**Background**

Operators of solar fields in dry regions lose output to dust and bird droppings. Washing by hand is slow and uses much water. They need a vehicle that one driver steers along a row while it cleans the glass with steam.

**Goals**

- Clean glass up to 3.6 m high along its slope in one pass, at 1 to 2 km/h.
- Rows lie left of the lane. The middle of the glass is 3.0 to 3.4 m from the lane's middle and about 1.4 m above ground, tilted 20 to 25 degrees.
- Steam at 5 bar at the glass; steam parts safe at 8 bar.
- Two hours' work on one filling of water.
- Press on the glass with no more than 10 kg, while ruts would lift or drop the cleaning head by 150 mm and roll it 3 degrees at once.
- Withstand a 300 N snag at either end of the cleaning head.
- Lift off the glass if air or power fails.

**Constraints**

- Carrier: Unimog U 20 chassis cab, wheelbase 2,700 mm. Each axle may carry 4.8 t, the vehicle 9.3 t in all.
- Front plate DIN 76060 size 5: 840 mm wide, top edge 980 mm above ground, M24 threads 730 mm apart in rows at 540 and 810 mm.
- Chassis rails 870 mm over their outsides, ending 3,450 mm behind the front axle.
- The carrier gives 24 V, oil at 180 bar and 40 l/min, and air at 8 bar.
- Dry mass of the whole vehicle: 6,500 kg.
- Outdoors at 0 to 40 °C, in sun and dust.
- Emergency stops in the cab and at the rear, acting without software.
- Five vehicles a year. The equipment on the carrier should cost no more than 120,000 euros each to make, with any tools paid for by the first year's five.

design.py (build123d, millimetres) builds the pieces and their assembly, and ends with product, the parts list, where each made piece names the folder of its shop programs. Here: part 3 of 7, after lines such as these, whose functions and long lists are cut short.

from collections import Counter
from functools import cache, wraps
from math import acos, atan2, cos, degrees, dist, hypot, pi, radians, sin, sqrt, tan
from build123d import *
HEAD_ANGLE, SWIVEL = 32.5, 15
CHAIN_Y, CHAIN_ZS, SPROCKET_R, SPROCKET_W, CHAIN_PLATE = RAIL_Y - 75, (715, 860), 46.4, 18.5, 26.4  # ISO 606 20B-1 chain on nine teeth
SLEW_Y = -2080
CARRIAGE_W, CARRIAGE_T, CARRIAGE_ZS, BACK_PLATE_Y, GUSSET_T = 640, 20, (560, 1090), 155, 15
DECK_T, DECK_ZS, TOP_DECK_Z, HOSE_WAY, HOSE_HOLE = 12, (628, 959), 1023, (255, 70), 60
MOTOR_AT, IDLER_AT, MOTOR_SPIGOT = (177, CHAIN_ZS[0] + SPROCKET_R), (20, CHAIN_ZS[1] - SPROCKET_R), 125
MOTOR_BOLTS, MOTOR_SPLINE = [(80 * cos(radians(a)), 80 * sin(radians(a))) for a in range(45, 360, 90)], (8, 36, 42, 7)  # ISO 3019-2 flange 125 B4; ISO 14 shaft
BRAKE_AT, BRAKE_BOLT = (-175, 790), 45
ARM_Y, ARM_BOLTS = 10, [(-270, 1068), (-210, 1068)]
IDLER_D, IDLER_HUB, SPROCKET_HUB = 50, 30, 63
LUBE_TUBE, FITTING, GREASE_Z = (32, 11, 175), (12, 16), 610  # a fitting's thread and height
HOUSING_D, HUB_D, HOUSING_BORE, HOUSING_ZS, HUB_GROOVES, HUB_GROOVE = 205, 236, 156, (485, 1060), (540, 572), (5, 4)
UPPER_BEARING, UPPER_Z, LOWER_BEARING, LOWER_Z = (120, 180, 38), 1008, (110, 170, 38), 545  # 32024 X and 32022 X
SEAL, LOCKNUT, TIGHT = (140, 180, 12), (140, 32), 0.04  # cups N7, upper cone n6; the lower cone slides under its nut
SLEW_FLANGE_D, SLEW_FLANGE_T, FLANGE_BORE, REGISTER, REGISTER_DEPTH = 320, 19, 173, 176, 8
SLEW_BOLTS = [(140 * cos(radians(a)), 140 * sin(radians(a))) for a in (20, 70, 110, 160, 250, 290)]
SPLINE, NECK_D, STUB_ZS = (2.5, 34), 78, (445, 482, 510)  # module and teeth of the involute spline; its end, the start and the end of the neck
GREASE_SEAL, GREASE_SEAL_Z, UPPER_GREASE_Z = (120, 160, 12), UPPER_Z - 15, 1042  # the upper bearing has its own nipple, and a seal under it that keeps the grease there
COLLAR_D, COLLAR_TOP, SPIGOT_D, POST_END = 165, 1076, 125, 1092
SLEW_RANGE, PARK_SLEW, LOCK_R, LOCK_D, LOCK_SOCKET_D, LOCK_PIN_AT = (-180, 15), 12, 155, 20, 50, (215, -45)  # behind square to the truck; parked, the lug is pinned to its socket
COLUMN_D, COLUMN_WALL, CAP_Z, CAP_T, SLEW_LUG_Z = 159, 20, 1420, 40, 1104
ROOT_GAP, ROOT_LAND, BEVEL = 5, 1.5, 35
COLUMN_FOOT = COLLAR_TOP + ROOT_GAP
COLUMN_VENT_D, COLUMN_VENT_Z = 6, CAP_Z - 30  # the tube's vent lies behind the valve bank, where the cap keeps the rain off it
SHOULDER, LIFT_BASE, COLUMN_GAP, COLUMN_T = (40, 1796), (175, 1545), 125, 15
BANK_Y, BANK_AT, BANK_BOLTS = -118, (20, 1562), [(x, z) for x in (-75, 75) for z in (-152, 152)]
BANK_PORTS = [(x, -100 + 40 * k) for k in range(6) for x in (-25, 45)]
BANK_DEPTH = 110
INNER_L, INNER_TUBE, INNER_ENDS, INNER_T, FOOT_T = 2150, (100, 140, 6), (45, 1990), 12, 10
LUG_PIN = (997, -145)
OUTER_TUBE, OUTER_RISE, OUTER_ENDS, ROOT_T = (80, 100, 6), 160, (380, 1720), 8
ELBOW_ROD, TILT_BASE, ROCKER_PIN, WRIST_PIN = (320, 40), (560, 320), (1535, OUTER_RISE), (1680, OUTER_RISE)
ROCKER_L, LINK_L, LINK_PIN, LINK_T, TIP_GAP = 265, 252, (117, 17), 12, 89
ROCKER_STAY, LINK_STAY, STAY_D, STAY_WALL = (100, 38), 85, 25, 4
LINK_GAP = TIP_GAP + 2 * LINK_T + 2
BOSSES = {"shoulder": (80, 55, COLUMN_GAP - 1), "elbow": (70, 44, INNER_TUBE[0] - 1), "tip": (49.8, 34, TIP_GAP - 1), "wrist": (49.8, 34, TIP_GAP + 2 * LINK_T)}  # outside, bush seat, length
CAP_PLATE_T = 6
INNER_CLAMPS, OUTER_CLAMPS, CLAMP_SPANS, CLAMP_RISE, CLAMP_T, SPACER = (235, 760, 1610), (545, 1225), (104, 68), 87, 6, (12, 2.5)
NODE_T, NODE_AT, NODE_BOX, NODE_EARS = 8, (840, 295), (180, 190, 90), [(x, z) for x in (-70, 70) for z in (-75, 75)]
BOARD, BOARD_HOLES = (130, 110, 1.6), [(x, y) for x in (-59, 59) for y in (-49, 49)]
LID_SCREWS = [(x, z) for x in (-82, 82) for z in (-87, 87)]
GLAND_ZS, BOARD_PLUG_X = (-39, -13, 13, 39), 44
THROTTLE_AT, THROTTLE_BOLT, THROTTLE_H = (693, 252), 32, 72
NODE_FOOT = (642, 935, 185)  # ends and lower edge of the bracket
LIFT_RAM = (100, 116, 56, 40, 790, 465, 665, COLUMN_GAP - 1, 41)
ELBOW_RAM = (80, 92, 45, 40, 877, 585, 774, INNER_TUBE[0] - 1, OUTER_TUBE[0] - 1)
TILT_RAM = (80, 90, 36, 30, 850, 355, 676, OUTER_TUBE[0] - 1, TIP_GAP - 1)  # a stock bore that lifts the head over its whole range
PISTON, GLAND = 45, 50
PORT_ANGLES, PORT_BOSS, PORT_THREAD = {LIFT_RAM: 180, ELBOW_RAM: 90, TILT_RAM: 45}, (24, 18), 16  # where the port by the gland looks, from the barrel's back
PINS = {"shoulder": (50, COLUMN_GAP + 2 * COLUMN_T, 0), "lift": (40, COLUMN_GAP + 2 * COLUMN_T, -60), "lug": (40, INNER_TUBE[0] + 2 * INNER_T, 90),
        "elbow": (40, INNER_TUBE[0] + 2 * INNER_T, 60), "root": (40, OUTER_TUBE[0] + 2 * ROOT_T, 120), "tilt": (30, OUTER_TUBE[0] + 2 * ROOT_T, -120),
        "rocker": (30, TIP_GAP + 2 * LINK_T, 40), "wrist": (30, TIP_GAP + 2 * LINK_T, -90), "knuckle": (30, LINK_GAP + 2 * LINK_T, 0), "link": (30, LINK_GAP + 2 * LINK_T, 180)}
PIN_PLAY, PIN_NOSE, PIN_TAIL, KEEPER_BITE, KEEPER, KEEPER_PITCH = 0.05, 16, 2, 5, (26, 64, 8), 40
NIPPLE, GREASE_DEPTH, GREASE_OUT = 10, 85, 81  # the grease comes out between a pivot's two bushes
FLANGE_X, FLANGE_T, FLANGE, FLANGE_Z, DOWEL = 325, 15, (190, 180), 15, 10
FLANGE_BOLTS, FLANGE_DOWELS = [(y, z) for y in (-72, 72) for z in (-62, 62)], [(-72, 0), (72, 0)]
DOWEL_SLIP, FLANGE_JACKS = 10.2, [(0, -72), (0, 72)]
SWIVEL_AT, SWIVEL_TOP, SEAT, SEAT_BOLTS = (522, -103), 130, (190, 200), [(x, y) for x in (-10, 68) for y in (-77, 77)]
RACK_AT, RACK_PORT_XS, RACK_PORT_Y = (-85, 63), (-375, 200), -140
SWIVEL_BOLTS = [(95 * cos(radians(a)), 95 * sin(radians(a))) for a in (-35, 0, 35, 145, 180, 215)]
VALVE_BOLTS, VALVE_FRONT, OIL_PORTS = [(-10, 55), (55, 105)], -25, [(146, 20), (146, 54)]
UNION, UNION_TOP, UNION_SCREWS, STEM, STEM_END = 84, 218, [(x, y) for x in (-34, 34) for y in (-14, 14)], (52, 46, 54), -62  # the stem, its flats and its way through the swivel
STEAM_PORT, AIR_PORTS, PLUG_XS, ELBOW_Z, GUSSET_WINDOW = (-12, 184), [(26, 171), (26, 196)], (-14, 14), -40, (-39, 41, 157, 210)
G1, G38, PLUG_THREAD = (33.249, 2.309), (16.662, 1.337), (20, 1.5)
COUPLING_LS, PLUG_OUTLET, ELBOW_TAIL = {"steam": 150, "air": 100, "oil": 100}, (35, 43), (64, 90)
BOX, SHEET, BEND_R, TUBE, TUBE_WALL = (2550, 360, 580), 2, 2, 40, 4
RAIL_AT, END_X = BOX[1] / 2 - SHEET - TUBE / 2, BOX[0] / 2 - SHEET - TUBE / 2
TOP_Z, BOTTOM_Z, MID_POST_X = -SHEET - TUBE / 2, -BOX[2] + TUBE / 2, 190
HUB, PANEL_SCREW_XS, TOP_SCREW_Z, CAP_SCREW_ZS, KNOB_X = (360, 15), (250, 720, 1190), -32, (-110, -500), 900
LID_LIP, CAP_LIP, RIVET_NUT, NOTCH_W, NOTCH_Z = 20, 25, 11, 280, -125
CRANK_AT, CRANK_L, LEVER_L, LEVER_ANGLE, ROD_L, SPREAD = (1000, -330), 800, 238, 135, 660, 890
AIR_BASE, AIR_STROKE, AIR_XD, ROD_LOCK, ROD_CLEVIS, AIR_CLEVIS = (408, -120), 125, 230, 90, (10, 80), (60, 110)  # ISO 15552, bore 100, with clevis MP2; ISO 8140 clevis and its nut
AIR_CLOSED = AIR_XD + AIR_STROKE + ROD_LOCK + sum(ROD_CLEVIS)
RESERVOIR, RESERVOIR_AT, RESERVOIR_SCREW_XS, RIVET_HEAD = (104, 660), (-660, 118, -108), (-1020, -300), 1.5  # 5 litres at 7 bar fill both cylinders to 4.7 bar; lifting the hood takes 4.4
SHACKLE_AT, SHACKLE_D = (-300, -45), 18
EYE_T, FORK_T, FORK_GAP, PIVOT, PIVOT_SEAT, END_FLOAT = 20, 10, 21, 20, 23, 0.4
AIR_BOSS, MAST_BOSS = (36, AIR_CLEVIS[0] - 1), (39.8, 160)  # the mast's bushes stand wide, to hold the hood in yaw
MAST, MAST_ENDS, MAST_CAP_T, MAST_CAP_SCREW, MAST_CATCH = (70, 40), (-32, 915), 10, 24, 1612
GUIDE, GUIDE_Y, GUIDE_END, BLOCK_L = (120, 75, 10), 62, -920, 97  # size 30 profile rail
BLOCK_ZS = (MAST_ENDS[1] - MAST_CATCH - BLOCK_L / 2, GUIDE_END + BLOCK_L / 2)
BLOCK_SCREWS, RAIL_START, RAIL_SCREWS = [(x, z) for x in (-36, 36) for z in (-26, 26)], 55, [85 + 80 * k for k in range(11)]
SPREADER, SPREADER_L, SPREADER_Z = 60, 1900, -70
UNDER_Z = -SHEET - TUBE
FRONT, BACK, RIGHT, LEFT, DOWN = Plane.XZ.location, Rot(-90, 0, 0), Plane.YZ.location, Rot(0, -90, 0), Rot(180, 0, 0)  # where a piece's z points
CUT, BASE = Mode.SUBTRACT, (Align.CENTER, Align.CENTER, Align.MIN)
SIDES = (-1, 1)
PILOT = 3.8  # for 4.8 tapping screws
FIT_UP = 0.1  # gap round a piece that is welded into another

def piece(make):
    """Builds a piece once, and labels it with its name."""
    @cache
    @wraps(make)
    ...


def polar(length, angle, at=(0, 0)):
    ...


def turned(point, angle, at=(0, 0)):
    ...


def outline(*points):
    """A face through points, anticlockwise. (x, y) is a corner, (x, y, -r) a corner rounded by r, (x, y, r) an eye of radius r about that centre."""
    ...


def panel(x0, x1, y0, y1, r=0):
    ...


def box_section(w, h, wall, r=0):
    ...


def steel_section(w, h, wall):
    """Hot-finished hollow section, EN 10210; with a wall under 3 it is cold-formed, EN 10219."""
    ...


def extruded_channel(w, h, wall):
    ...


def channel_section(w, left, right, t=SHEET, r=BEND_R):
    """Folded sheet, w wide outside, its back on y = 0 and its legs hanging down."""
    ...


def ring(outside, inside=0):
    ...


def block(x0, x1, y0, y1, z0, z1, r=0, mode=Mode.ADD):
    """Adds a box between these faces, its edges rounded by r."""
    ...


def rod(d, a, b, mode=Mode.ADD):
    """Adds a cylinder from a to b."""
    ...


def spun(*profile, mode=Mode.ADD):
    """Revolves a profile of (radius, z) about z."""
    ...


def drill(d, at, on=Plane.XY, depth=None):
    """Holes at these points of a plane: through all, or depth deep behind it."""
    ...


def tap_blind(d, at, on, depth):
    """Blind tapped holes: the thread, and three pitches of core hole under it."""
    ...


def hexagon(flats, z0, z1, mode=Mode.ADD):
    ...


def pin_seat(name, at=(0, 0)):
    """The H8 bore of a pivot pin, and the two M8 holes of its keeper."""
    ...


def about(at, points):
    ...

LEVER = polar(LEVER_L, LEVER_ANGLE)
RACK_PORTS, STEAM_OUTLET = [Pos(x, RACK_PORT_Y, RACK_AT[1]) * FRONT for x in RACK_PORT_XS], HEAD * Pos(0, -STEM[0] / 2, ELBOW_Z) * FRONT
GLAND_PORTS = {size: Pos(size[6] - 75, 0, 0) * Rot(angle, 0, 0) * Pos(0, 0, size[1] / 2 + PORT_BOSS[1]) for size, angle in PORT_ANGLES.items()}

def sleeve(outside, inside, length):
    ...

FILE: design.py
@piece
def make_grease_fitting():
    with BuildPart() as part:
        hexagon(17, 0, 6)
        rod(FITTING[0], (0, 0, -12), (0, 0, FITTING[1]))
        Hole(2)
    return part.part


@piece
def make_arm_tab():
    with BuildPart() as part:
        extrude(outline((ARM_BOLTS[0][0] - 20, TOP_DECK_Z + DECK_T), (ARM_BOLTS[1][0] + 20, TOP_DECK_Z + DECK_T), (ARM_BOLTS[1][0] + 20, 1095, -10), (ARM_BOLTS[0][0] - 20, 1095, -10)), DECK_T)
        drill(10, ARM_BOLTS)
    return part.part


@piece
def make_hose_arm():
    with BuildPart() as part:
        extrude(outline((-190, 1040, -5), (-190, 1098, -5), (-425, 1098, -20), (-500, 1175, -10), (-540, 1175, -10), (-548, 1305, -8), (-578, 1305, -8), (-572, 1150, -15), (-445, 1040, -30)), 6)
        drill(11, ARM_BOLTS)
    return part.part

@piece
def make_shift_motor():
    """Orbital motor with its port block and encoder; z points to its tail."""
    with BuildPart() as part:
        extrude(panel(-71.5, 71.5, -71.5, 71.5, 14), 20)
        rod(MOTOR_SPIGOT, (0, 0, -6), (0, 0, 0))
        rod(116, (0, 0, 10), (0, 0, 60))
        rod(122, (0, 0, 60), (0, 0, 255))
        block(-46, 46, 0, 68, 180, 250, 6)
        rod(58, (0, 0, 250), (0, 0, 285))
        for x in (-26, 26):
            rod(30, (x, 30, 215), (x, 95, 215))
        drill(13.5, MOTOR_BOLTS)
        drill(MOTOR_SPLINE[2] + 0.1, [(0, 0)], Plane.XY.offset(40), 50)
    return part.part


SPROCKET_Z = SLEW_Y + BACK_PLATE_Y - CHAIN_Y  # the chain's middle, from the back plate's front face


def motor_spline(play=0):
    count, root, tip, width = MOTOR_SPLINE
    with BuildSketch() as section:
        Circle((root + play) / 2)
        with PolarLocations(tip / 2, count):
            Rectangle(tip / 2, width + play)
        Circle((tip + play) / 2, mode=Mode.INTERSECT)
    return Plane.XY.offset(SPROCKET_Z - SPROCKET_W / 2) * section.sketch


@piece
def make_shift_motor_shaft():
    end = SPROCKET_Z - SPROCKET_W / 2
    with BuildPart() as part:
        extrude(Pos(0, 0, 0.5) * motor_spline(), -7.5 - end)
        rod(MOTOR_SPLINE[2], (0, 0, -7), (0, 0, 39.9))
        rod(50, (0, 0, -7), (0, 0, -6.2))
        drill(8, [(0, 0)], Plane((0, 0, end), z_dir=(0, 0, -1)), 22)
    return part.part


def teeth():
    with BuildSketch() as wheel:
        Circle(SPROCKET_R + 7)
        with PolarLocations(SPROCKET_R + 1, 9):
            Circle(10.6, mode=CUT)
    return Plane.XY.offset(SPROCKET_Z - SPROCKET_W / 2) * wheel.sketch


@piece
def make_drive_sprocket():
    with BuildPart() as part:
        extrude(teeth(), SPROCKET_W)
        rod(SPROCKET_HUB, (0, 0, SPROCKET_Z), (0, 0, -7))
        extrude(motor_spline(0.06), -2 * SPROCKET_Z, mode=CUT)
    return part.part


@piece
def make_sprocket_washer():
    return sleeve(60, 9, 4)


@piece
def make_idler_sprocket():
    with BuildPart() as part:
        extrude(teeth(), SPROCKET_W)
        rod(SPROCKET_HUB, (0, 0, SPROCKET_Z), (0, 0, SPROCKET_Z - SPROCKET_W / 2 + IDLER_HUB))
        Hole((IDLER_D + 0.1) / 2)
    return part.part


IDLER_END = SPROCKET_Z - SPROCKET_W / 2 - 0.3


def idler_profiles():
    """(radius, z) along the journal and along the spigot, each from its end of the axle."""
    r, collar, shoulder = IDLER_D / 2, SPROCKET_HUB / 2, IDLER_END + IDLER_HUB + 0.6
    return [(r - 1, IDLER_END), (r, IDLER_END + 1), (r, shoulder), (collar, shoulder)], [(r - 1, 0), (r, -1), (r, -CARRIAGE_T), (collar, -CARRIAGE_T)]


@piece
def make_idler_axle():
    """Welded into the back plate; the chain wraps the idler, so it bears twice the pull."""
    journal, spigot = idler_profiles()
    with BuildPart() as part:
        spun((0, IDLER_END), *journal, *reversed(spigot), (0, 0))
        tap_blind(8, [(0, 0)], Plane((0, 0, IDLER_END), z_dir=(0, 0, -1)), 19)
    return part.part


@piece
def make_brake_valve():
    with BuildPart() as part:
        block(-60, 60, -42, 42, 0, 50, 3)
        with Locations((0, -18), (0, 18)):
            hexagon(27, 50, 72)
        drill(9, [(s * BRAKE_BOLT, 0) for s in SIDES])
    return part.part


# ---------------------------------------------------------------- slew
def housing_profiles():
    """(radius, z) along the hub, the barrel and the two bearing seats, each from its end of the housing."""
    (z0, z1), hub, tube, bore = HOUSING_ZS, HUB_D / 2, HOUSING_D / 2, HOUSING_BORE / 2
    upper, lower, seat, (wide, deep) = (UPPER_BEARING[1] - TIGHT) / 2, (LOWER_BEARING[1] - TIGHT) / 2, LOWER_Z + LOWER_BEARING[2], HUB_GROOVE
    pocket = (GREASE_SEAL[1] - TIGHT) / 2
    grooves = [p for z in HUB_GROOVES for p in ((hub, z), (hub - deep, z), (hub - deep, z + wide), (hub, z + wide))]
    return ([(hub, z0), *grooves, (hub, DECK_ZS[0])], [(tube - 1, z1), (tube, z1 - 1), (tube, DECK_ZS[0])],
            [(upper + 1, z1), (upper, z1 - 1), (upper, UPPER_Z), (pocket + 1, UPPER_Z), (pocket, UPPER_Z - 1), (pocket, GREASE_SEAL_Z), (bore, GREASE_SEAL_Z)],
            [(lower + 1, z0), (lower, z0 + 1), (lower, seat), (bore, seat)])


@piece
def make_slew_housing():
    """Its seats are finished once its saddles and gussets are welded on."""
    hub, barrel, upper_seat, lower_seat = housing_profiles()
    with BuildPart() as part:
        spun(*hub, *reversed(barrel), *upper_seat, *reversed(lower_seat))
        drill(FITTING[0], [(0, GREASE_Z)], Plane.YZ.offset(-HOUSING_BORE / 2 + 1), HUB_D / 2)  # grease for the lower bearing
        drill(NIPPLE, [(0, UPPER_GREASE_Z)], Plane.XZ.offset(HOUSING_D / 2), HOUSING_D / 4)  # and for the upper one, between its cup and the seal
    return part.part


@piece
def make_slew_flange():
    """Faced, and bored for the actuator's spigot, once it is welded on; z points down."""
    with BuildPart() as part:
        extrude(ring(SLEW_FLANGE_D, FLANGE_BORE), SLEW_FLANGE_T)
        drill(REGISTER, [(0, 0)], Plane.XY.offset(SLEW_FLANGE_T), REGISTER_DEPTH)
        drill(16, [(x, -y) for x, y in SLEW_BOLTS])
    return part.part


def bearing_cone(bore, outside, width):
    """Inner ring and rollers of a taper roller bearing, the large end up."""
    with BuildPart() as part:
        spun((bore / 2, 0), (outside / 2 - 16, 0), (outside / 2 - 8, width), (bore / 2, width))
    return part.part


def bearing_cup(bore, outside, width):
    with BuildPart() as part:
        spun((outside / 2 - 15.9, 0), (outside / 2, 0), (outside / 2, 0.75 * width), (outside / 2 - 9.9, 0.75 * width))
    return part.part


@piece
def make_upper_cone():
    return bearing_cone(*UPPER_BEARING)


@piece
def make_upper_cup():
    return bearing_cup(*UPPER_BEARING)


@piece
def make_lower_cone():
    return bearing_cone(*LOWER_BEARING)


@piece
def make_lower_cup():
    return bearing_cup(*LOWER_BEARING)


def lip_seal(bore, d, width):
    inside, outside = bore / 2, d / 2
    with BuildPart() as part:
        spun((outside - 3, 0), (outside, 0), (outside, width), (inside, width), (inside, 4), (inside + 3, 4), (inside + 3, width - 3), (outside - 3, width - 3))
    return part.part


@piece
def make_slew_seal():
    return lip_seal(*SEAL)


@piece
def make_grease_seal():
    return lip_seal(*GREASE_SEAL)


@piece
def make_slew_locknut():
    """Turned by its face holes, and locked on the thread by its axial screws: both from below."""
    with BuildPart() as part:
        extrude(ring(LOCKNUT[0], LOWER_BEARING[0]), LOCKNUT[1])
        for d, start in ((6, 22.5), (10, 0)):
            drill(d, [polar(sum((LOCKNUT[0], LOWER_BEARING[0])) / 4, start + 45 * k) for k in range(8)], Plane(DOWN), 7)
    return part.part


def post_head():
    """(radius, z) from the king post's top over its spigot to the collar."""
    spigot = SPIGOT_D / 2 - FIT_UP
    return [(spigot - 1, POST_END), (spigot, POST_END - 1), (spigot, COLLAR_TOP), (COLLAR_D / 2, COLLAR_TOP)]


def post_profile():
    """(radius, z) up the king post to its collar, before its neck is cut."""
    stub, lower, upper, land, collar = SPLINE[0] * (SPLINE[1] / 2 + 1), LOWER_BEARING[0] / 2, (UPPER_BEARING[0] + TIGHT) / 2, SEAL[0] / 2, COLLAR_D / 2
    (z0, _, z1), shoulder = STUB_ZS, UPPER_Z + UPPER_BEARING[2]
    return [(stub - 1, z0), (stub, z0 + 1), (stub, z1), (lower - 1.5, z1), (lower, z1 + 1.5), (lower, 890), (upper, 910), (upper, shoulder), (land - 0.5, shoulder), (land, shoulder + 1.5),
            (land, HOUSING_ZS[1] + 3), (collar, HOUSING_ZS[1] + 3)]


def spline_section(root, tip, play=0):
    """Involute teeth at 20 degrees, from root to tip modules off the pitch circle; each is thicker by play."""
    module, count = SPLINE
    pitch, pressure = module * count / 2, radians(20)
    base, root, tip = pitch * cos(pressure), pitch + root * module, pitch + tip * module

    def flank(r, side, k):
        lean = acos(min(base / r, 1))
        return polar(r, 360 * k / count + side * degrees(pi / 2 / count + play / 2 / pitch + tan(pressure) - pressure - tan(lean) + lean))

    radii, edges = (root, (root + tip) / 2, tip), []
    for k in range(count):
        edges += [Edge.make_three_point_arc(*[flank(r, -1, k) for r in radii]), Edge.make_three_point_arc(flank(tip, -1, k), polar(tip, 360 * k / count), flank(tip, 1, k)),
                  Edge.make_three_point_arc(*[flank(r, 1, k) for r in radii[::-1]]), Edge.make_three_point_arc(flank(root, 1, k), polar(root, 360 * (k + 0.5) / count), flank(root, -1, k + 1))]
    return Face(Wire(edges))


@piece
def make_king_post():
    """M110 x 2 under the lower bearing; the spline's flanks bear 40 MPa at the slew's peak."""
    with BuildPart() as part:
        spun((0, STUB_ZS[0]), *post_profile(), *reversed(post_head()), (0, POST_END))
        extrude(Plane.XY.offset(STUB_ZS[1]) * ring(COLLAR_D, NECK_D), STUB_ZS[2] - STUB_ZS[1], mode=CUT)
        with BuildSketch(Plane.XY.offset(STUB_ZS[0])):
            Circle(COLLAR_D / 2)
            add(spline_section(-1.25, 1.1), mode=CUT)
        extrude(amount=STUB_ZS[1] - STUB_ZS[0], mode=CUT)
    return part.part


@piece
def make_slew_actuator():
    """With its counterbalance valve on the rack tube and its angle sensor at the back."""
    top = HOUSING_ZS[0] - SLEW_FLANGE_T
    with BuildPart() as part:
        rod(SLEW_FLANGE_D - 10, (0, 0, top - 15), (0, 0, top))
        spun((0, top), (REGISTER / 2 - 0.03, top), (REGISTER / 2 - 0.03, top + 5), (REGISTER / 2 - 1, top + 6), (0, top + 6))
        rod(160, (0, 0, 345), (0, 0, top))
        rod(84, (-215, -65, 400), (305, -65, 400))
        for x0, x1 in ((-220, -185), (-85, 100), (270, 310)):
            rod(96, (x0, -65, 400), (x1, -65, 400))
        for x in (-200, 290):
            rod(24, (x, -12, 400), (x, -130, 400))
        block(175, 240, -100, -30, 430, 530, 4)
        rod(40, (0, 70, 370), (0, 110, 370))
        rod(116.2, (0, 0, 360), (0, 0, top + 6), CUT)
        rod(128.2, (0, 0, 360), (0, 0, 430.1), CUT)
        drill(17.5, SLEW_BOLTS, Plane.XY.offset(top), 15)
    return part.part


@piece
def make_slew_pinion():
    with BuildPart() as part:
        rod(116, (0, 0, 360.1), (0, 0, STUB_ZS[2] - 1))
        rod(128, (0, 0, 360.1), (0, 0, 430))
        extrude(Plane.XY.offset(STUB_ZS[2]) * spline_section(-0.9, 1.25, 0.1), STUB_ZS[0] - STUB_ZS[2] - 3, mode=CUT)
    return part.part


# ---------------------------------------------------------------- column
def column_profiles():
    """(radius, z) along the weld's bevel and along the seat that bottoms on the spigot, each from the tube's foot."""
    seat, land, outside, depth = SPIGOT_D / 2, SPIGOT_D / 2 + ROOT_LAND, COLUMN_D / 2, POST_END - COLUMN_FOOT
    return [(land, 0), (outside, (outside - land) * tan(radians(BEVEL)))], [(seat, 0), (seat, depth), (outside - COLUMN_WALL, depth)]


@piece
def make_column_tube():
    bevel, seat = column_profiles()
    with BuildPart() as part:
        spun(*bevel, (COLUMN_D / 2, CAP_Z - COLUMN_FOOT), (COLUMN_D / 2 - COLUMN_WALL, CAP_Z - COLUMN_FOOT), *reversed(seat))
        drill(COLUMN_VENT_D, [(0, COLUMN_VENT_Z - COLUMN_FOOT)], Plane.XZ.offset(COLUMN_D / 2), COLUMN_D / 2)
    return part.part


@piece
def make_slew_lug():
    with BuildPart() as part:
        extrude(outline((0, 0, COLUMN_D / 2 + 15), (LOCK_R, 0, 25)), DECK_T)
        drill(COLUMN_D + 2 * FIT_UP, [(0, 0)])
        drill(LOCK_D + 1, [(LOCK_R, 0)])
    return part.part


@piece
def make_column_cap():
    """Thick enough to spread the cheeks' moment round the tube."""
    with BuildPart() as part:
        extrude(panel(-100, 205, BANK_Y + 8, 98, 15), CAP_T)
    return part.part


@piece
def make_column_cheek():
    foot = CAP_Z + CAP_T
    with BuildPart() as part:
        extrude(outline((-85, foot), (190, foot), (*LIFT_BASE, 56), (125, 1660, -120), (*SHOULDER, 88)), COLUMN_T)
        pin_seat("shoulder", SHOULDER)
        pin_seat("lift", LIFT_BASE)
    return part.part


@piece
def make_column_web():
    with BuildPart() as part:
        extrude(panel(-COLUMN_GAP / 2, COLUMN_GAP / 2, CAP_Z + CAP_T, 1680), DECK_T)
    return part.part


@piece
def make_bank_bracket():
    with BuildPart() as part:
        extrude(panel(-95, 95, -170, 170, 10), 8)
        drill(8, BANK_BOLTS)
    return part.part


@piece
def make_valve_bank():
    """Six proportional sections between an inlet and an end plate, their coils to the right."""
    with BuildPart() as part:
        block(-92, 92, -168, 168, 0, 12)
        block(-55, 85, -140, 140, 10, BANK_DEPTH - 6)
        for z in sorted({z for _, z in BANK_PORTS}):
            block(-60, 90, z - 18, z + 18, 14, BANK_DEPTH, 2)
            rod(34, (85, z, 60), (158, z, 60))
        drill(9, BANK_BOLTS)
        drill(16, BANK_PORTS, Plane.XY.offset(BANK_DEPTH), 14)
    return part.part


@piece
def make_hose_elbow():
    """M16 x 1.5 swivel elbow with its crimp sleeve, toward -x."""
    with BuildPart() as part:
        rod(16, (0, 0, -11), (0, 0, 0))
        hexagon(22, 0, 12)
        with BuildLine(Plane.XZ) as path:
            FilletPolyline((0, 10), (0, 36), (-22, 36), radius=16)
        sweep(Plane.XY.offset(10) * ring(13), path=path.wire())
        rod(21, (-20, 0, 36), (-50, 0, 36))
    return part.part


# ---------------------------------------------------------------- pivots
def pin_profile(name):
    d, grip, _ = PINS[name]
    r, tail = (d - PIN_PLAY) / 2, -grip - PIN_TAIL
    return [(r - 1, tail), (r, tail + 2), (r, PIN_NOSE - 1), (r - 1, PIN_NOSE)]


def pivot_pin(name):
    """z = 0 is the front cheek's face; the keeper enters a slot from +x; grease passes from the nose to the bushes."""
    profile, d = pin_profile(name), PINS[name][0]
    with BuildPart() as part:
        spun((0, profile[0][1]), *profile, (0, PIN_NOSE))
        extrude(Plane.XZ * panel(d / 2 - KEEPER_BITE, d, -0.2, KEEPER[2] + 0.2, 0.5), d, both=True, mode=CUT)
        drill(NIPPLE - 1, [(0, 0)], Plane.XY.offset(PIN_NOSE), GREASE_DEPTH)
        drill(NIPPLE, [(0, 0)], Plane.XY.offset(PIN_NOSE), 8)
        drill(4, [(0, PIN_NOSE - GREASE_OUT)], Plane.YZ.offset(d), d)
    return part.part


@piece
def make_shoulder_pin():
    return pivot_pin("shoulder")


@piece
def make_lift_pin():
    return pivot_pin("lift")


@piece
def make_elbow_pin():
    return pivot_pin("elbow")


@piece
def make_root_pin():
    return pivot_pin("root")


@piece
def make_tilt_pin():
    return pivot_pin("tilt")


@piece
def make_wrist_pin():
    return pivot_pin("wrist")


@piece
def make_link_pin():
    return pivot_pin("link")


@piece
def make_keeper():
    with BuildPart() as part:
        extrude(panel(-KEEPER[0] / 2, KEEPER[0] / 2, -KEEPER[1] / 2, KEEPER[1] / 2, 8), KEEPER[2])
        drill(9, [(0, s * KEEPER_PITCH / 2) for s in SIDES])
    return part.part


@piece
def make_grease_nipple():
    with BuildPart() as part:
        hexagon(11, 0, 3)
        spun((0, -5.5), (NIPPLE / 2, -5.5), (NIPPLE / 2, 0), (2.4, 3), (2.4, 5.5), (3.3, 7), (2, 9.5), (0, 9.5))
    return part.part


def boss(name):
    """Welded in, then bored H7 in line for its two bushes."""
    outside, seat, length = BOSSES[name]
    with BuildPart() as part:
        spun((seat / 2 + 1, 0), (outside / 2, 0), (outside / 2, length), (seat / 2 + 1, length), (seat / 2, length - 1), (seat / 2, 1))
    return part.part


@piece
def make_shoulder_boss():
    return boss("shoulder")


@piece
def make_elbow_boss():
    return boss("elbow")


@piece
def make_tip_boss():
    return boss("tip")


@piece
def make_wrist_boss():
    return boss("wrist")


@piece
def make_shoulder_bush():
    return sleeve(BOSSES["shoulder"][1], PINS["shoulder"][0], 40)


@piece
def make_elbow_bush():
    return sleeve(BOSSES["elbow"][1], PINS["elbow"][0], 30)


@piece
def make_tip_bush():
    return sleeve(BOSSES["tip"][1], PINS["wrist"][0], 30)


@piece
def make_rocker_bush():
    return sleeve(BOSSES["tip"][1], PINS["knuckle"][0], LINK_T)


# ---------------------------------------------------------------- hydraulic cylinders (bought), along x
def banjo_port(place):
    """A boss that ends at this place, tapped for its bolt."""
    rod(PORT_BOSS[0], place.position, (place * Pos(0, 0, -PORT_BOSS[1] - 3)).position)
    drill(PORT_THREAD, [(0, 0)], Plane(place), 14)


def barrel(size, valve, fork=0):
    """Barrel with base eye, gland, load-holding valve (above for 1, below for -1) and the port near the gland."""
    bore, outside, rod_d, pin, _, stroke, gland, width, _ = size
    start = 1.5 * pin + 25
    with BuildPart() as part:
        rod(2 * pin, (0, -width / 2, 0), (0, width / 2, 0))
        block(0, start, -min(width, 0.8 * outside) / 2, min(width, 0.8 * outside) / 2, -0.6 * pin, 0.6 * pin)
        rod(outside, (start - 15, 0, 0), (gland - 40, 0, 0))
        rod(outside + 4, (gland - 45, 0, 0), (gland, 0, 0))
        block(start + 5, start + 85, -24, 24, valve * (outside / 2 - 10), valve * (outside / 2 + 32), 3)
        banjo_port(GLAND_PORTS[size])
        rod(bore, (gland - GLAND - stroke - PISTON, 0, 0), (gland - GLAND, 0, 0), CUT)
        rod(rod_d + 0.1, (gland - GLAND, 0, 0), (gland, 0, 0), CUT)
        if fork:
            block(-pin - 1, 1.25 * pin, -fork / 2, fork / 2, -pin - 1, pin + 1, mode=CUT)
        drill(pin, [(0, 0)], Plane.XZ)
    return part.part


def piston_rod(size):
    """Rod with its grooved piston; the origin is the rod eye."""
    bore, _, rod_d, pin, closed, stroke, gland, _, width = size
    end, neck = gland - GLAND - stroke - PISTON - closed, min(width, 0.7 * rod_d) / 2
    with BuildPart() as part:
        rod(1.8 * pin, (0, -width / 2, 0), (0, width / 2, 0))
        block(-1.5 * pin, 0, -neck, neck, -neck, neck)
        rod(rod_d, (end, 0, 0), (-1.4 * pin, 0, 0))
        rod(bore - 6, (end, 0, 0), (end + PISTON, 0, 0))
        for x in (0, 17, 34):
            rod(bore - 0.1, (end + x, 0, 0), (end + x + 11, 0, 0))
        drill(pin, [(0, 0)], Plane.XZ)
    return part.part


@piece
def make_lift_barrel():
    return barrel(LIFT_RAM, -1)


@piece
def make_lift_rod():
    return piston_rod(LIFT_RAM)


@piece
def make_elbow_barrel():
    return barrel(ELBOW_RAM, -1, LIFT_RAM[-1] + 1)


@piece
def make_elbow_rod():
    return piston_rod(ELBOW_RAM)


@piece
def make_tilt_barrel():
    return barrel(TILT_RAM, 1)


@piece
def make_tilt_rod():
    return piston_rod(TILT_RAM)


@piece
def make_port_bolt():
    with BuildPart() as part:
        hexagon(22, 0, 8)
        rod(PORT_THREAD, (0, 0, 0), (0, 0, -12))
    return part.part


# ---------------------------------------------------------------- inner boom
def end_cap(tube):
    x, y = (side / 2 - tube[2] - FIT_UP for side in tube[:2])
    with BuildPart() as part:
        extrude(panel(-x, x, -y, y, 4), CAP_PLATE_T)
        drill(8, [(0, 0)])
    return part.part


@piece
def make_inner_tube():
    with BuildPart() as part:
        extrude(steel_section(*INNER_TUBE), INNER_ENDS[1] - INNER_ENDS[0])
        drill(6, [(s * CLAMP_SPANS[0] / 2, x - INNER_ENDS[0]) for x in INNER_CLAMPS for s in SIDES], Plane.YZ.offset(INNER_TUBE[2] - INNER_TUBE[0] / 2), INNER_TUBE[2])
    return part.part


@piece
def make_inner_cap():
    return end_cap(INNER_TUBE)


@piece
def make_foot_plate():
    with BuildPart() as part:
        extrude(outline((0, 0, 66), (140, -52, -30), (200, 0, -15), (140, 52, -30)), FOOT_T)
        drill(BOSSES["shoulder"][0] + 2 * FIT_UP, [(0, 0)])
    return part.part


@piece
def make_cylinder_lug():
    with BuildPart() as part:
        extrude(outline((795, -25, -10), (800, -64, -10), (*LUG_PIN, 60), (1225, -62, -10), (1225, -25, -10)), INNER_T)
        pin_seat("lug", LUG_PIN)
    return part.part


@piece
def make_elbow_cheek():
    with BuildPart() as part:
        extrude(outline((1740, 0, -15), (1830, -54, -40), (INNER_L, 0, 64), (1830, 54, -40)), INNER_T)
        pin_seat("elbow", (INNER_L, 0))
    return part.part


def clamp_bar(span):
    with BuildPart() as part:
        extrude(outline((0, -span / 2, 15), (0, span / 2, 15)), CLAMP_T)
        drill(6.6, [(0, s * span / 2) for s in SIDES])
    return part.part


@piece
def make_inner_clamp():
    return clamp_bar(CLAMP_SPANS[0])


@piece
def make_outer_clamp():
    return clamp_bar(CLAMP_SPANS[1])


@piece
def make_clamp_spacer():
    return sleeve(SPACER[0], SPACER[0] - 2 * SPACER[1], CLAMP_RISE)


# ---------------------------------------------------------------- outer boom and tip linkage
@piece
def make_outer_tube():
    with BuildPart() as part:
        extrude(steel_section(*OUTER_TUBE), OUTER_ENDS[1] - OUTER_ENDS[0])
        drill(50, [(0, x - OUTER_ENDS[0]) for x, _ in (ROCKER_PIN, WRIST_PIN)], Plane.YZ)
        drill(6, [(s * CLAMP_SPANS[1] / 2, OUTER_CLAMPS[1] - OUTER_ENDS[0]) for s in SIDES], Plane.YZ.offset(OUTER_TUBE[2] - OUTER_TUBE[0] / 2), OUTER_TUBE[2])
    return part.part


@piece
def make_outer_cap():
    return end_cap(OUTER_TUBE)


@piece
def make_root_cheek():
    """The outer boom's curved root, with the eyes of the elbow rod and the tilt cylinder."""
    under = OUTER_RISE - OUTER_TUBE[1] / 2
    with BuildPart() as part:
        extrude(outline((0, 0, 56), (195, 28, -220), (*ELBOW_ROD, 52), (440, under - 2, -160), (630, under + 4, -10), (630, 215, -20), (*TILT_BASE, 46), (400, 250, -300), (200, 158, -500)), ROOT_T)
        drill(BOSSES["elbow"][0] + 2 * FIT_UP, [(0, 0)])
        pin_seat("root", ELBOW_ROD)
        pin_seat("tilt", TILT_BASE)
        drill(6, [(OUTER_CLAMPS[0], OUTER_RISE + s * CLAMP_SPANS[1] / 2) for s in SIDES])
    return part.part


ROOT_WEB = ((40, 50), (OUTER_ENDS[0] - 15, 205))


@piece
def make_root_web():
    with BuildPart() as part:
        extrude(panel(0, round(dist(*ROOT_WEB)), -OUTER_TUBE[0] / 2, OUTER_TUBE[0] / 2), ROOT_T)
    return part.part


@piece
def make_node_packer():
    """Stands the bracket clear of the tilt cylinder."""
    x0, x1, low = NODE_FOOT
    with BuildPart() as part:
        extrude(panel(x0 + 6, x1 - 6, low - 8, low + 18), NODE_T)
    return part.part


@piece
def make_node_bracket():
    x0, x1, low = NODE_FOOT
    with BuildPart() as part:
        extrude(outline((x0, low, -5), (x1, low, -5), (x1, 392, -10), (745, 392, -10), (x0, 300, -10)), NODE_T)
        drill(6, [*about(NODE_AT, NODE_EARS), *about(THROTTLE_AT, [(0, s * THROTTLE_BOLT) for s in SIDES])])
    return part.part


@piece
def make_tilt_throttle():
    """Limits the head's speed each way; its setting screws lie under the cap."""
    with BuildPart() as part:
        block(-46, 46, -44, 44, 0, THROTTLE_H, 4)
        rod(36, (-15, 30, 40), (-15, 85, 40))
        drill(6.6, [(0, s * THROTTLE_BOLT) for s in SIDES])
    return part.part


@piece
def make_node_box():
    w, h, deep = NODE_BOX
    with BuildPart() as part:
        extrude(panel(-w / 2, w / 2, -h / 2, h / 2, 6), deep)
        block(4 - w / 2, w / 2 - 4, 4 - h / 2, h / 2 - 4, 5, deep, mode=CUT)
        for x, y in LID_SCREWS:
            rod(13, (x, y, 0), (x, y, deep))
        for x, y in BOARD_HOLES:
            rod(8, (x, y, 0), (x, y, 17))
        drill(5, LID_SCREWS, Plane.XY.offset(deep), 14)
        drill(3, BOARD_HOLES, Plane.XY.offset(17), 9)
        drill(6.6, NODE_EARS)
        drill(16, [(y, 60) for y in GLAND_ZS], Plane.YZ.offset(w / 2), 4)
    return part.part


@piece
def make_node_lid():
    w, h, _ = NODE_BOX
    with BuildPart() as part:
        extrude(panel(-w / 2, w / 2, -h / 2, h / 2, 6), 6)
        fillet(part.edges().group_by(Axis.Z)[-1], 2)
        drill(5.5, LID_SCREWS)
    return part.part


@piece
def make_node_board():
    """CAN node: reads the gap sensors, the contact edge and the transducers, and drives the air valves and the rod locks."""
    with BuildPart() as part:
        extrude(panel(-BOARD[0] / 2, BOARD[0] / 2, -BOARD[1] / 2, BOARD[1] / 2), BOARD[2])
        drill(3.2, BOARD_HOLES)
    return part.part


@piece
def make_cable_gland():
    with BuildPart() as part:
        hexagon(19, 0, 3.5)
        spun((0, -8), (8, -8), (8, 0), (7.6, 3.5), (7.6, 5.5), (10.6, 5.5), (10.6, 20), (7.6, 25), (0, 25))
        Hole(4.25)
    return part.part


@piece
def make_rocker():
    with BuildPart() as part:
        extrude(outline((0, 0, 44), (125, 14, -200), (ROCKER_L, 0, 36), (120, 84, -170)), LINK_T)
        pin_seat("rocker")
        drill(BOSSES["tip"][1], [(ROCKER_L, 0)])
    return part.part


@piece
def make_rocker_stay():
    return sleeve(STAY_D, STAY_D - 2 * STAY_WALL, TIP_GAP)


@piece
def make_tip_link():
    with BuildPart() as part:
        extrude(outline((0, 0, 34), (LINK_L, 0, 42)), LINK_T)
        pin_seat("knuckle")
        pin_seat("link", (LINK_L, 0))
    return part.part


@piece
def make_link_stay():
    return sleeve(STAY_D, STAY_D - 2 * STAY_WALL, LINK_GAP)


# ---------------------------------------------------------------- wrist and swivel
@piece
def make_wrist_cheek():
    with BuildPart() as part:
        extrude(outline((0, 0, 46), (FLANGE_X, -46), (FLANGE_X, 62), (*LINK_PIN, 42)), LINK_T)
        pin_seat("wrist")
        drill(BOSSES["wrist"][0] + 2 * FIT_UP, [LINK_PIN])
    return part.part


WRIST_WEB_X, WRIST_WEB_ZS = 185, (-38, 44)


@piece
def make_wrist_web():
    with BuildPart() as part:
        extrude(panel(WRIST_WEB_X, FLANGE_X, -TIP_GAP / 2, TIP_GAP / 2), ROOT_T)
    return part.part


def head_flange(bolt_hole, dowel_hole):
    with BuildPart() as part:
        extrude(panel(-FLANGE[0] / 2, FLANGE[0] / 2, -FLANGE[1] / 2, FLANGE[1] / 2, 15), FLANGE_T)
        drill(bolt_hole, FLANGE_BOLTS)
        drill(dowel_hole, FLANGE_DOWELS)
    return part.part


@piece
def make_wrist_flange():
    """Slips over the dowels; two of its screws, turned into the jacking holes, push the head off."""
    with BuildPart() as part:
        add(head_flange(13.5, DOWEL_SLIP))
        drill(12, FLANGE_JACKS)
    return part.part


@piece
def make_adapter_flange():
    return head_flange(12, DOWEL)


@piece
def make_adapter_gusset():
    """The union stands between the two, and its couplings pass through the window."""
    face = FLANGE_X + 2 * FLANGE_T
    low, high = (turned((x, SWIVEL_TOP + FLANGE_T), HEAD_ANGLE, SWIVEL_AT) for x in (-90, 70))
    with BuildPart() as part:
        extrude(outline((face, low[1]), low, high, (465, 122, -35), (face, 95)), LINK_T)
        extrude(Pos(*SWIVEL_AT) * Rot(0, 0, HEAD_ANGLE) * panel(*GUSSET_WINDOW, 14), LINK_T, mode=CUT)
    return part.part


def seat_outline(r):
    return panel(-SEAT[0] / 2, SEAT[0] / 2, -SEAT[1] / 2, SEAT[1] / 2, r)


def union_outline(play=0):
    half = UNION / 2 + play
    return panel(-half, half, -half, half, 8 + play)


def stem_flats(play=0):
    with BuildSketch() as section:
        Circle(STEM[0] / 2 + play)
        Rectangle(STEM[1] + 2 * play, 2 * STEM[0], mode=Mode.INTERSECT)
    return section.sketch


@piece
def make_adapter_seat():
    with BuildPart() as part:
        extrude(seat_outline(15), FLANGE_T)
        extrude(union_outline(1), FLANGE_T, mode=CUT)
        drill(17.5, SEAT_BOLTS)
    return part.part


@piece
def make_swivel_case():
    with BuildPart() as part:
        extrude(Plane.XY.offset(20) * seat_outline(20), SWIVEL_TOP - 20)
        rod(74, (-430, *RACK_AT), (255, *RACK_AT))
        for x0, x1 in ((-445, -400), (225, 265)):
            rod(84, (x0, *RACK_AT), (x1, *RACK_AT))
        for place in RACK_PORTS:
            banjo_port(place)
        drill(100.2, [(0, 0)], Plane.XY.offset(100), 80)
        drill(STEM[2], [(0, 0)])
        drill(16, SEAT_BOLTS, Plane.XY.offset(SWIVEL_TOP), 25)
        drill(6, UNION_SCREWS, Plane.XY.offset(SWIVEL_TOP), 16)
        drill(8, VALVE_BOLTS, Plane.YZ.offset(SEAT[0] / 2), 14)
    return part.part

@piece
def make_swivel_flange():
    with BuildPart() as part:
        spun((STEM[2] / 2, 0), (112, 0), (112, 18), (60, 18), (60, 19.9), (50, 19.9), (50, 99.9), (STEM[2] / 2, 99.9))
        drill(12, SWIVEL_BOLTS, Plane.XY.offset(18), 18)
    return part.part


@piece
def make_swivel_valve():
    """Sits on the swivel case, along whose side z points out."""
    with BuildPart() as part:
        block(VALVE_FRONT, 70, 40, 120, 0, 70, 5)
        block(VALVE_FRONT, 70, 110, 164, 3, 70, 3)
        rod(52, (22, 110, 38), (22, 205, 38))
        drill(9, VALVE_BOLTS)
        drill(PORT_THREAD, OIL_PORTS, Plane.YZ.offset(VALVE_FRONT + 14), 14)
    return part.part


@piece
def make_union_housing():
    """Stands on the swivel case, with the slip ring in its top."""
    front = Plane.XZ.offset(UNION / 2)
    with BuildPart() as part:
        extrude(Plane.XY.offset(SWIVEL_TOP) * union_outline(), UNION_TOP - SWIVEL_TOP)
        rod(STEM[0] + 0.1, (0, 0, SWIVEL_TOP), (0, 0, UNION_TOP - 14), CUT)
        drill(6.6, UNION_SCREWS, Plane.XY.offset(UNION_TOP))
        drill(G1[0], [STEAM_PORT], front, 15)
        drill(G38[0], AIR_PORTS, front, 12)
        drill(PLUG_THREAD[0], [(x, 0) for x in PLUG_XS], Plane.XY.offset(UNION_TOP), 10)
    return part.part


@piece
def make_union_rotor():
    """The hub plate turns it by its flats."""
    with BuildPart() as part:
        rod(STEM[0], (0, 0, 0), (0, 0, UNION_TOP - 14.1))
        extrude(stem_flats(), STEM_END)
        chamfer(part.edges().group_by(Axis.Z)[0], 1)
        drill(G1[0], [(0, ELBOW_Z)], Plane.XZ.offset(STEM[0] / 2), 20)
    return part.part


def coupling(thread, neck, flats, body, tail, length):
    """Screw-in nipple, with the hose's socket latched on it."""
    start, end = neck + 0.3 * length - 17, 0.75 * length
    with BuildPart() as part:
        rod(thread, (0, 0, -11), (0, 0, start))
        hexagon(flats, neck, neck + 10)
        spun((0, start), (body / 2 - 2, start), (body / 2, start + 2), (body / 2, end - 2), (body / 2 - 2, end), (tail / 2, end), (tail / 2, length), (0, length))
    return part.part


@piece
def make_steam_coupling():
    return coupling(G1[0], 22, 41, 52, 44, COUPLING_LS["steam"])


@piece
def make_air_coupling():
    return coupling(G38[0], 22, 19, 24, 19, COUPLING_LS["air"])


@piece
def make_oil_coupling():
    return coupling(PORT_THREAD, 0, 22, 28, 19, COUPLING_LS["oil"])


@piece
def make_ring_plug():
    """Socket and angled plug; the cable leaves toward -y."""
    reach, height = PLUG_OUTLET
    with BuildPart() as part:
        spun((0, -8), (PLUG_THREAD[0] / 2, -8), (PLUG_THREAD[0] / 2, 0), (13, 0), (13, 22), (11, 22), (11, height + 11, -6), (0, height + 11))
        rod(16, (0, 0, height), (0, -reach, height))
    return part.part


@piece
def make_steam_elbow():
    """Leads the steam from the rotor down past the mast, toward -y."""
    out, drop = ELBOW_TAIL
    with BuildPart() as part:
        rod(G1[0], (0, 0, -16), (0, 0, 0))
        hexagon(41, 0, 14)
        with BuildLine(Plane.YZ) as path:
            FilletPolyline((0, 12), (0, out), (-drop, out), radius=38)
        sweep(Plane.XY.offset(12) * ring(32), path=path.wire())
        rod(44, (0, 40 - drop, out), (0, -drop, out))
    return part.part


# ---------------------------------------------------------------- box
def frame_tube():
    return box_section(TUBE, TUBE, TUBE_WALL)


def box_rail(screw_y):
    """Its screws enter from -x."""
    half = END_X + TUBE / 2
    with BuildPart() as part:
        extrude(frame_tube(), half, both=True)
        drill(PILOT, [(screw_y, s * x) for x in PANEL_SCREW_XS for s in SIDES], Plane.YZ.offset(TUBE_WALL - TUBE / 2), TUBE_WALL)
    return part.part


@piece
def make_top_rail():
    with BuildPart() as part:
        add(box_rail(TOP_SCREW_Z - TOP_Z))
        drill(RIVET_NUT, [(0, s * KNOB_X) for s in SIDES], Plane.XZ.offset(TUBE_WALL - TUBE / 2), TUBE_WALL)
        drill(RIVET_NUT, [(0, -x) for x in RESERVOIR_SCREW_XS], Plane.XZ.offset(TUBE / 2), TUBE_WALL)  # the reservoir hangs under the rear rail; in the front one they drain
    return part.part


@piece
def make_bottom_rail():
    return box_rail(0)


@piece
def make_box_post():
    with BuildPart() as part:
        extrude(frame_tube(), TOP_Z - BOTTOM_Z - TUBE)
        drill(5, [(0, 30)], Plane.XZ.offset(TUBE / 2), TUBE_WALL)  # vent
    return part.part


@piece
def make_end_post():
    """Carries a crank's fork, and the end cap's screws from -x."""
    with BuildPart() as part:
        extrude(frame_tube(), TOP_Z - BOTTOM_Z - TUBE)
        drill(PILOT, [(0, z - BOTTOM_Z - TUBE / 2) for z in CAP_SCREW_ZS], Plane.YZ.offset(TUBE_WALL - TUBE / 2), TUBE_WALL)
    return part.part


@piece
def make_box_tie():
    with BuildPart() as part:
        extrude(frame_tube(), RAIL_AT - TUBE / 2, both=True)
        drill(5, [(0, 90)], Plane.XZ.offset(TUBE / 2), TUBE_WALL)  # vent
    return part.part


@piece
def make_hub_plate():
    with BuildPart() as part:
        extrude(panel(-HUB[0] / 2, HUB[0] / 2, TUBE / 2 - RAIL_AT, RAIL_AT - TUBE / 2), HUB[1])
        extrude(stem_flats(0.2), HUB[1], mode=CUT)
        drill(13.5, SWIVEL_BOLTS)
    return part.part


@piece
def make_crank_fork():
    x = TUBE / 2 - END_X
    with BuildPart() as part:
        extrude(outline((x, -480), (-CRANK_AT[0], CRANK_AT[1], 32), (x, -180)), FORK_T)
        drill(PIVOT, [(-CRANK_AT[0], CRANK_AT[1])])
        drill(90, [(x + 85, CRANK_AT[1])])
    return part.part


@piece
def make_air_lug():
    """With the lids off, the head is slung by a shackle in each."""
    x, z = AIR_BASE
    with BuildPart() as part:
        extrude(outline((-x, z, 24), (-125, -50, -15), (-125, -HUB[1]), (TUBE / 2 - x, -HUB[1]), (TUBE / 2 - x, UNDER_Z), (-10 - x, UNDER_Z)), EYE_T)
        drill(AIR_BOSS[0] + 2 * FIT_UP, [(-x, z)])
        drill(SHACKLE_D, [SHACKLE_AT])
    return part.part


@piece
def make_air_boss():
    """Fills the cylinder's rear clevis."""
    return sleeve(AIR_BOSS[0], PIVOT_SEAT, AIR_BOSS[1])


@piece
def make_guide_channel():
    with BuildPart() as part:
        extrude(extruded_channel(*GUIDE), -HUB[1] - GUIDE_END)
        drill(11, [(x, at + z - GUIDE_END) for at in BLOCK_ZS for x, z in BLOCK_SCREWS], Plane.XZ)
    return part.part


@piece
def make_box_panel():
    """Half of a long face, with half of the hand hole above and of the mast's notch below."""
    end, top, bottom = BOX[0] / 2 - 5, -5, -BOX[2]
    with BuildPart() as part:
        extrude(outline((0.5, bottom + 85), (125, bottom + 85, -25), (125, bottom), (end, bottom), (end, top), (NOTCH_W / 2, top), (NOTCH_W / 2, NOTCH_Z, -25), (0.5, NOTCH_Z)), SHEET)
        drill(5.5, [(x, z) for x in PANEL_SCREW_XS for z in (TOP_SCREW_Z, BOTTOM_Z)])
    return part.part


LID_XS = (HUB[0] / 2 + 2, BOX[0] / 2 - CAP_LIP - 1)


@piece
def make_box_lid():
    with BuildPart() as part:
        extrude(channel_section(BOX[1] + 2 * SHEET, LID_LIP, LID_LIP), LID_XS[1] - LID_XS[0])
        drill(17, [(s * RAIL_AT, KNOB_X - LID_XS[0]) for s in SIDES], Plane.XZ)
    return part.part


@piece
def make_end_cap():
    with BuildPart() as part:
        extrude(channel_section(BOX[1] + 2 * SHEET, CAP_LIP, CAP_LIP), BOX[2])
        drill(5.5, [(0, z + BOX[2]) for z in CAP_SCREW_ZS], Plane.XZ)
    return part.part


@piece
def make_rivet_nut():
    with BuildPart() as part:
        spun((4, -17), (RIVET_NUT / 2, -17), (RIVET_NUT / 2, 0), (7.5, 0), (7.5, RIVET_HEAD), (4.5, RIVET_HEAD), (4.5, -7), (4, -7))
    return part.part


@piece
def make_notch_trim():
    """Covers the edge over which a hand reaches the rotor's ports."""
    with BuildPart() as part:
        block(25 - NOTCH_W / 2, NOTCH_W / 2 - 25, -3, SHEET + 3, -12, 3, 2)
        block(-NOTCH_W / 2, NOTCH_W / 2, 0, SHEET, -12, 0, mode=CUT)
    return part.part


@piece
def make_star_knob():
    with BuildPart() as part:
        spun((0, -20), (4, -20), (4, 0), (12, 0), (12, 34), (30, 40), (30, 58, -5), (0, 58))
        with PolarLocations(34, 6):
            Hole(11)
    return part.part


# ---------------------------------------------------------------- positioner
@piece
def make_crank():
    with BuildPart() as part:
        extrude(outline((0, 0, 36), (CRANK_L, 0, 25), (25, 36, -40), (*LEVER, 22)), EYE_T)
        drill(PIVOT_SEAT, [(0, 0), (CRANK_L, 0), LEVER])
    return part.part


@piece
def make_knee_rod():
    with BuildPart() as part:
        extrude(outline((0, 0, 21), (ROD_L, 0, 21)), FORK_T)
        drill(PIVOT, [(0, 0), (ROD_L, 0)])
    return part.part


@piece
def make_rod_stay():
    return sleeve(STAY_D, STAY_D - 2 * STAY_WALL, FORK_GAP)


def link_pin_profile(grip):
    """Head on z = 0, and a DIN 471 groove beyond the grip."""
    r, groove = (PIVOT - PIN_PLAY) / 2, -grip - END_FLOAT
    return [(r - 1, groove - 5), (r, groove - 4), (r, groove - 1.3), (9.5, groove - 1.3), (9.5, groove), (r, groove), (r, 0), (14, 0), (14, 3.5), (13.5, 4)]


def link_pin(grip):
    profile = link_pin_profile(grip)
    with BuildPart() as part:
        spun((0, profile[0][1]), *profile, (0, profile[-1][1]))
    return part.part


SHORT_GRIP, MAST_GRIP = FORK_GAP + 2 * FORK_T, MAST_BOSS[1] + 1 + 2 * FORK_T


@piece
def make_knee_pin():
    return link_pin(SHORT_GRIP)


@piece
def make_air_pin():
    return link_pin(AIR_CLEVIS[1])


@piece
def make_mast_pin():
    """Ground bar with a circlip at each end."""
    end = link_pin_profile(MAST_GRIP)[:6]
    profile = [*end, *[(r, -MAST_GRIP - z) for r, z in reversed(end)]]
    with BuildPart() as part:
        spun((0, profile[0][1]), *profile, (0, profile[-1][1]))
    return part.part


@piece
def make_circlip():
    with BuildPart() as part:
        extrude(ring(25, 19), 1.2)
        block(0, 15, -2, 2, 0, 2, mode=CUT)
    return part.part


@piece
def make_polymer_bush():
    return sleeve(PIVOT_SEAT, PIVOT, EYE_T)


AIR_BORE = (90, 90 + 40 + AIR_STROKE)


@piece
def make_air_barrel():
    """With rear clevis, rod lock, stroke transducer and proportional valve; along x."""
    (gap, width), nose = AIR_CLEVIS, AIR_BORE[1] + 49
    with BuildPart() as part:
        extrude(Plane.XZ * outline((0, 0, 21), (30, -30), (30, 30)), width / 2, both=True)
        block(-25, 25, -gap / 2, gap / 2, -35, 35, mode=CUT)
        for x0, x1, half in ((25, AIR_BORE[0], 55), (*AIR_BORE, 53), (AIR_BORE[1], nose, 55), (nose, nose + ROD_LOCK, 52)):
            extrude(Plane.YZ.offset(x0) * panel(-half, half, -half, half, 14), x1 - x0)
        block(100, 200, -25, 25, 50, 105, 4)
        rod(100, (AIR_BORE[0], 0, 0), (AIR_BORE[1], 0, 0), CUT)
        rod(25.1, (AIR_BORE[1], 0, 0), (nose + ROD_LOCK, 0, 0), CUT)
        drill(PIVOT, [(0, 0)], Plane.XZ)
    return part.part


@piece
def make_air_rod():
    """With piston and ISO 8140 clevis; the origin is the clevis pin."""
    end = AIR_BORE[0] - AIR_CLOSED
    with BuildPart() as part:
        block(-ROD_CLEVIS[1], 22, -SHORT_GRIP / 2, SHORT_GRIP / 2, -20, 20)
        rod(32, (-sum(ROD_CLEVIS), 0, 0), (-ROD_CLEVIS[1], 0, 0))
        block(-42, 25, -FORK_GAP / 2, FORK_GAP / 2, -25, 25, mode=CUT)
        rod(25, (end, 0, 0), (-75, 0, 0))
        rod(99.9, (end, 0, 0), (end + 40, 0, 0))
        drill(PIVOT, [(0, 0)], Plane.XZ)
    return part.part


@piece
def make_air_reservoir():
    """With its foot bar, and a block for the non-return valves and the pressure switch; it is drawn in the box's frame."""
    (d, length), (x, y, z), (x0, x1), top = RESERVOIR, RESERVOIR_AT, RESERVOIR_SCREW_XS, UNDER_Z - RIVET_HEAD
    end = x + length / 2
    with BuildPart() as part:
        rod(d, (end - length, y, z), (end, y, z))
        fillet(part.edges().filter_by(GeomType.CIRCLE), 25)
        block(x0 - 15, x1 + 15, RAIL_AT - 15, RAIL_AT + 15, top - 4, top)
        for s in SIDES:
            block(x + s * 250, x + s * 280, RAIL_AT - 15, RAIL_AT - 5, z + 20, top - 2)
        block(end - 5, end + 60, y - 25, y + 20, z - 22, z + 22, 3)
        rod(27, (end + 22, y, z), (end + 22, y, z - 70))
        drill(9, [(at, RAIL_AT) for at in RESERVOIR_SCREW_XS], Plane.XY.offset(top), 4)
    return part.part


@piece
def make_mast():
    w, d = MAST
    with BuildPart() as part:
        block(-w / 2, w / 2, -d / 2, d / 2, *MAST_ENDS)
        drill(MAST_BOSS[0] + 2 * FIT_UP, [(0, 0)], Plane.XZ)
        tap_blind(8, [(0, -z) for z in RAIL_SCREWS], Plane((0, d / 2, 0), (1, 0, 0), (0, 1, 0)), 19)
        tap_blind(8, [(s * MAST_CAP_SCREW, 0) for s in SIDES], Plane.XY.offset(MAST_ENDS[1]), 18)
    return part.part


@piece
def make_mast_boss():
    return sleeve(MAST_BOSS[0], PIVOT_SEAT, MAST_BOSS[1])


@piece
def make_mast_cap():
    """Catches on the upper block while a knee is unpinned."""
    with BuildPart() as part:
        extrude(panel(-MAST[0] / 2 - 3, MAST[0] / 2 + 3, -MAST[1] / 2, GUIDE_Y - 4, 5), MAST_CAP_T)
        drill(9, [(s * MAST_CAP_SCREW, 0) for s in SIDES])
    return part.part


@piece
def make_guide_rail():
    y = MAST[1] / 2
    with BuildPart() as part:
        block(-14, 14, y, y + 26, RAIL_START, MAST_ENDS[1])
        for s in SIDES:
            block(s * 10.5, s * 15, y + 10, y + 18, 0, MAST_ENDS[1], mode=CUT)
        with Locations(*[Pos(0, y + 26, z) * BACK for z in RAIL_SCREWS]):
            CounterBoreHole(4.5, 7, 12)
    return part.part


@piece
def make_guide_block():
    y, half = MAST[1] / 2, BLOCK_L / 2
    with BuildPart() as part:
        block(-30, 30, y + 6, GUIDE_Y, -half, half)
        block(-45, 45, GUIDE_Y - 16, GUIDE_Y, -35, 35)
        block(-14.05, 14.05, y, y + 26.05, -half, half, mode=CUT)
        for s in SIDES:
            block(s * 10.55, s * 15, y + 10.05, y + 17.95, -half, half)
        drill(10, BLOCK_SCREWS, Plane.XZ.offset(16 - GUIDE_Y), 16)
    return part.part


@piece
def make_spreader():
    with BuildPart() as part:
        extrude(box_section(SPREADER, SPREADER, TUBE_WALL), SPREADER_L / 2, both=True)
    return part.part
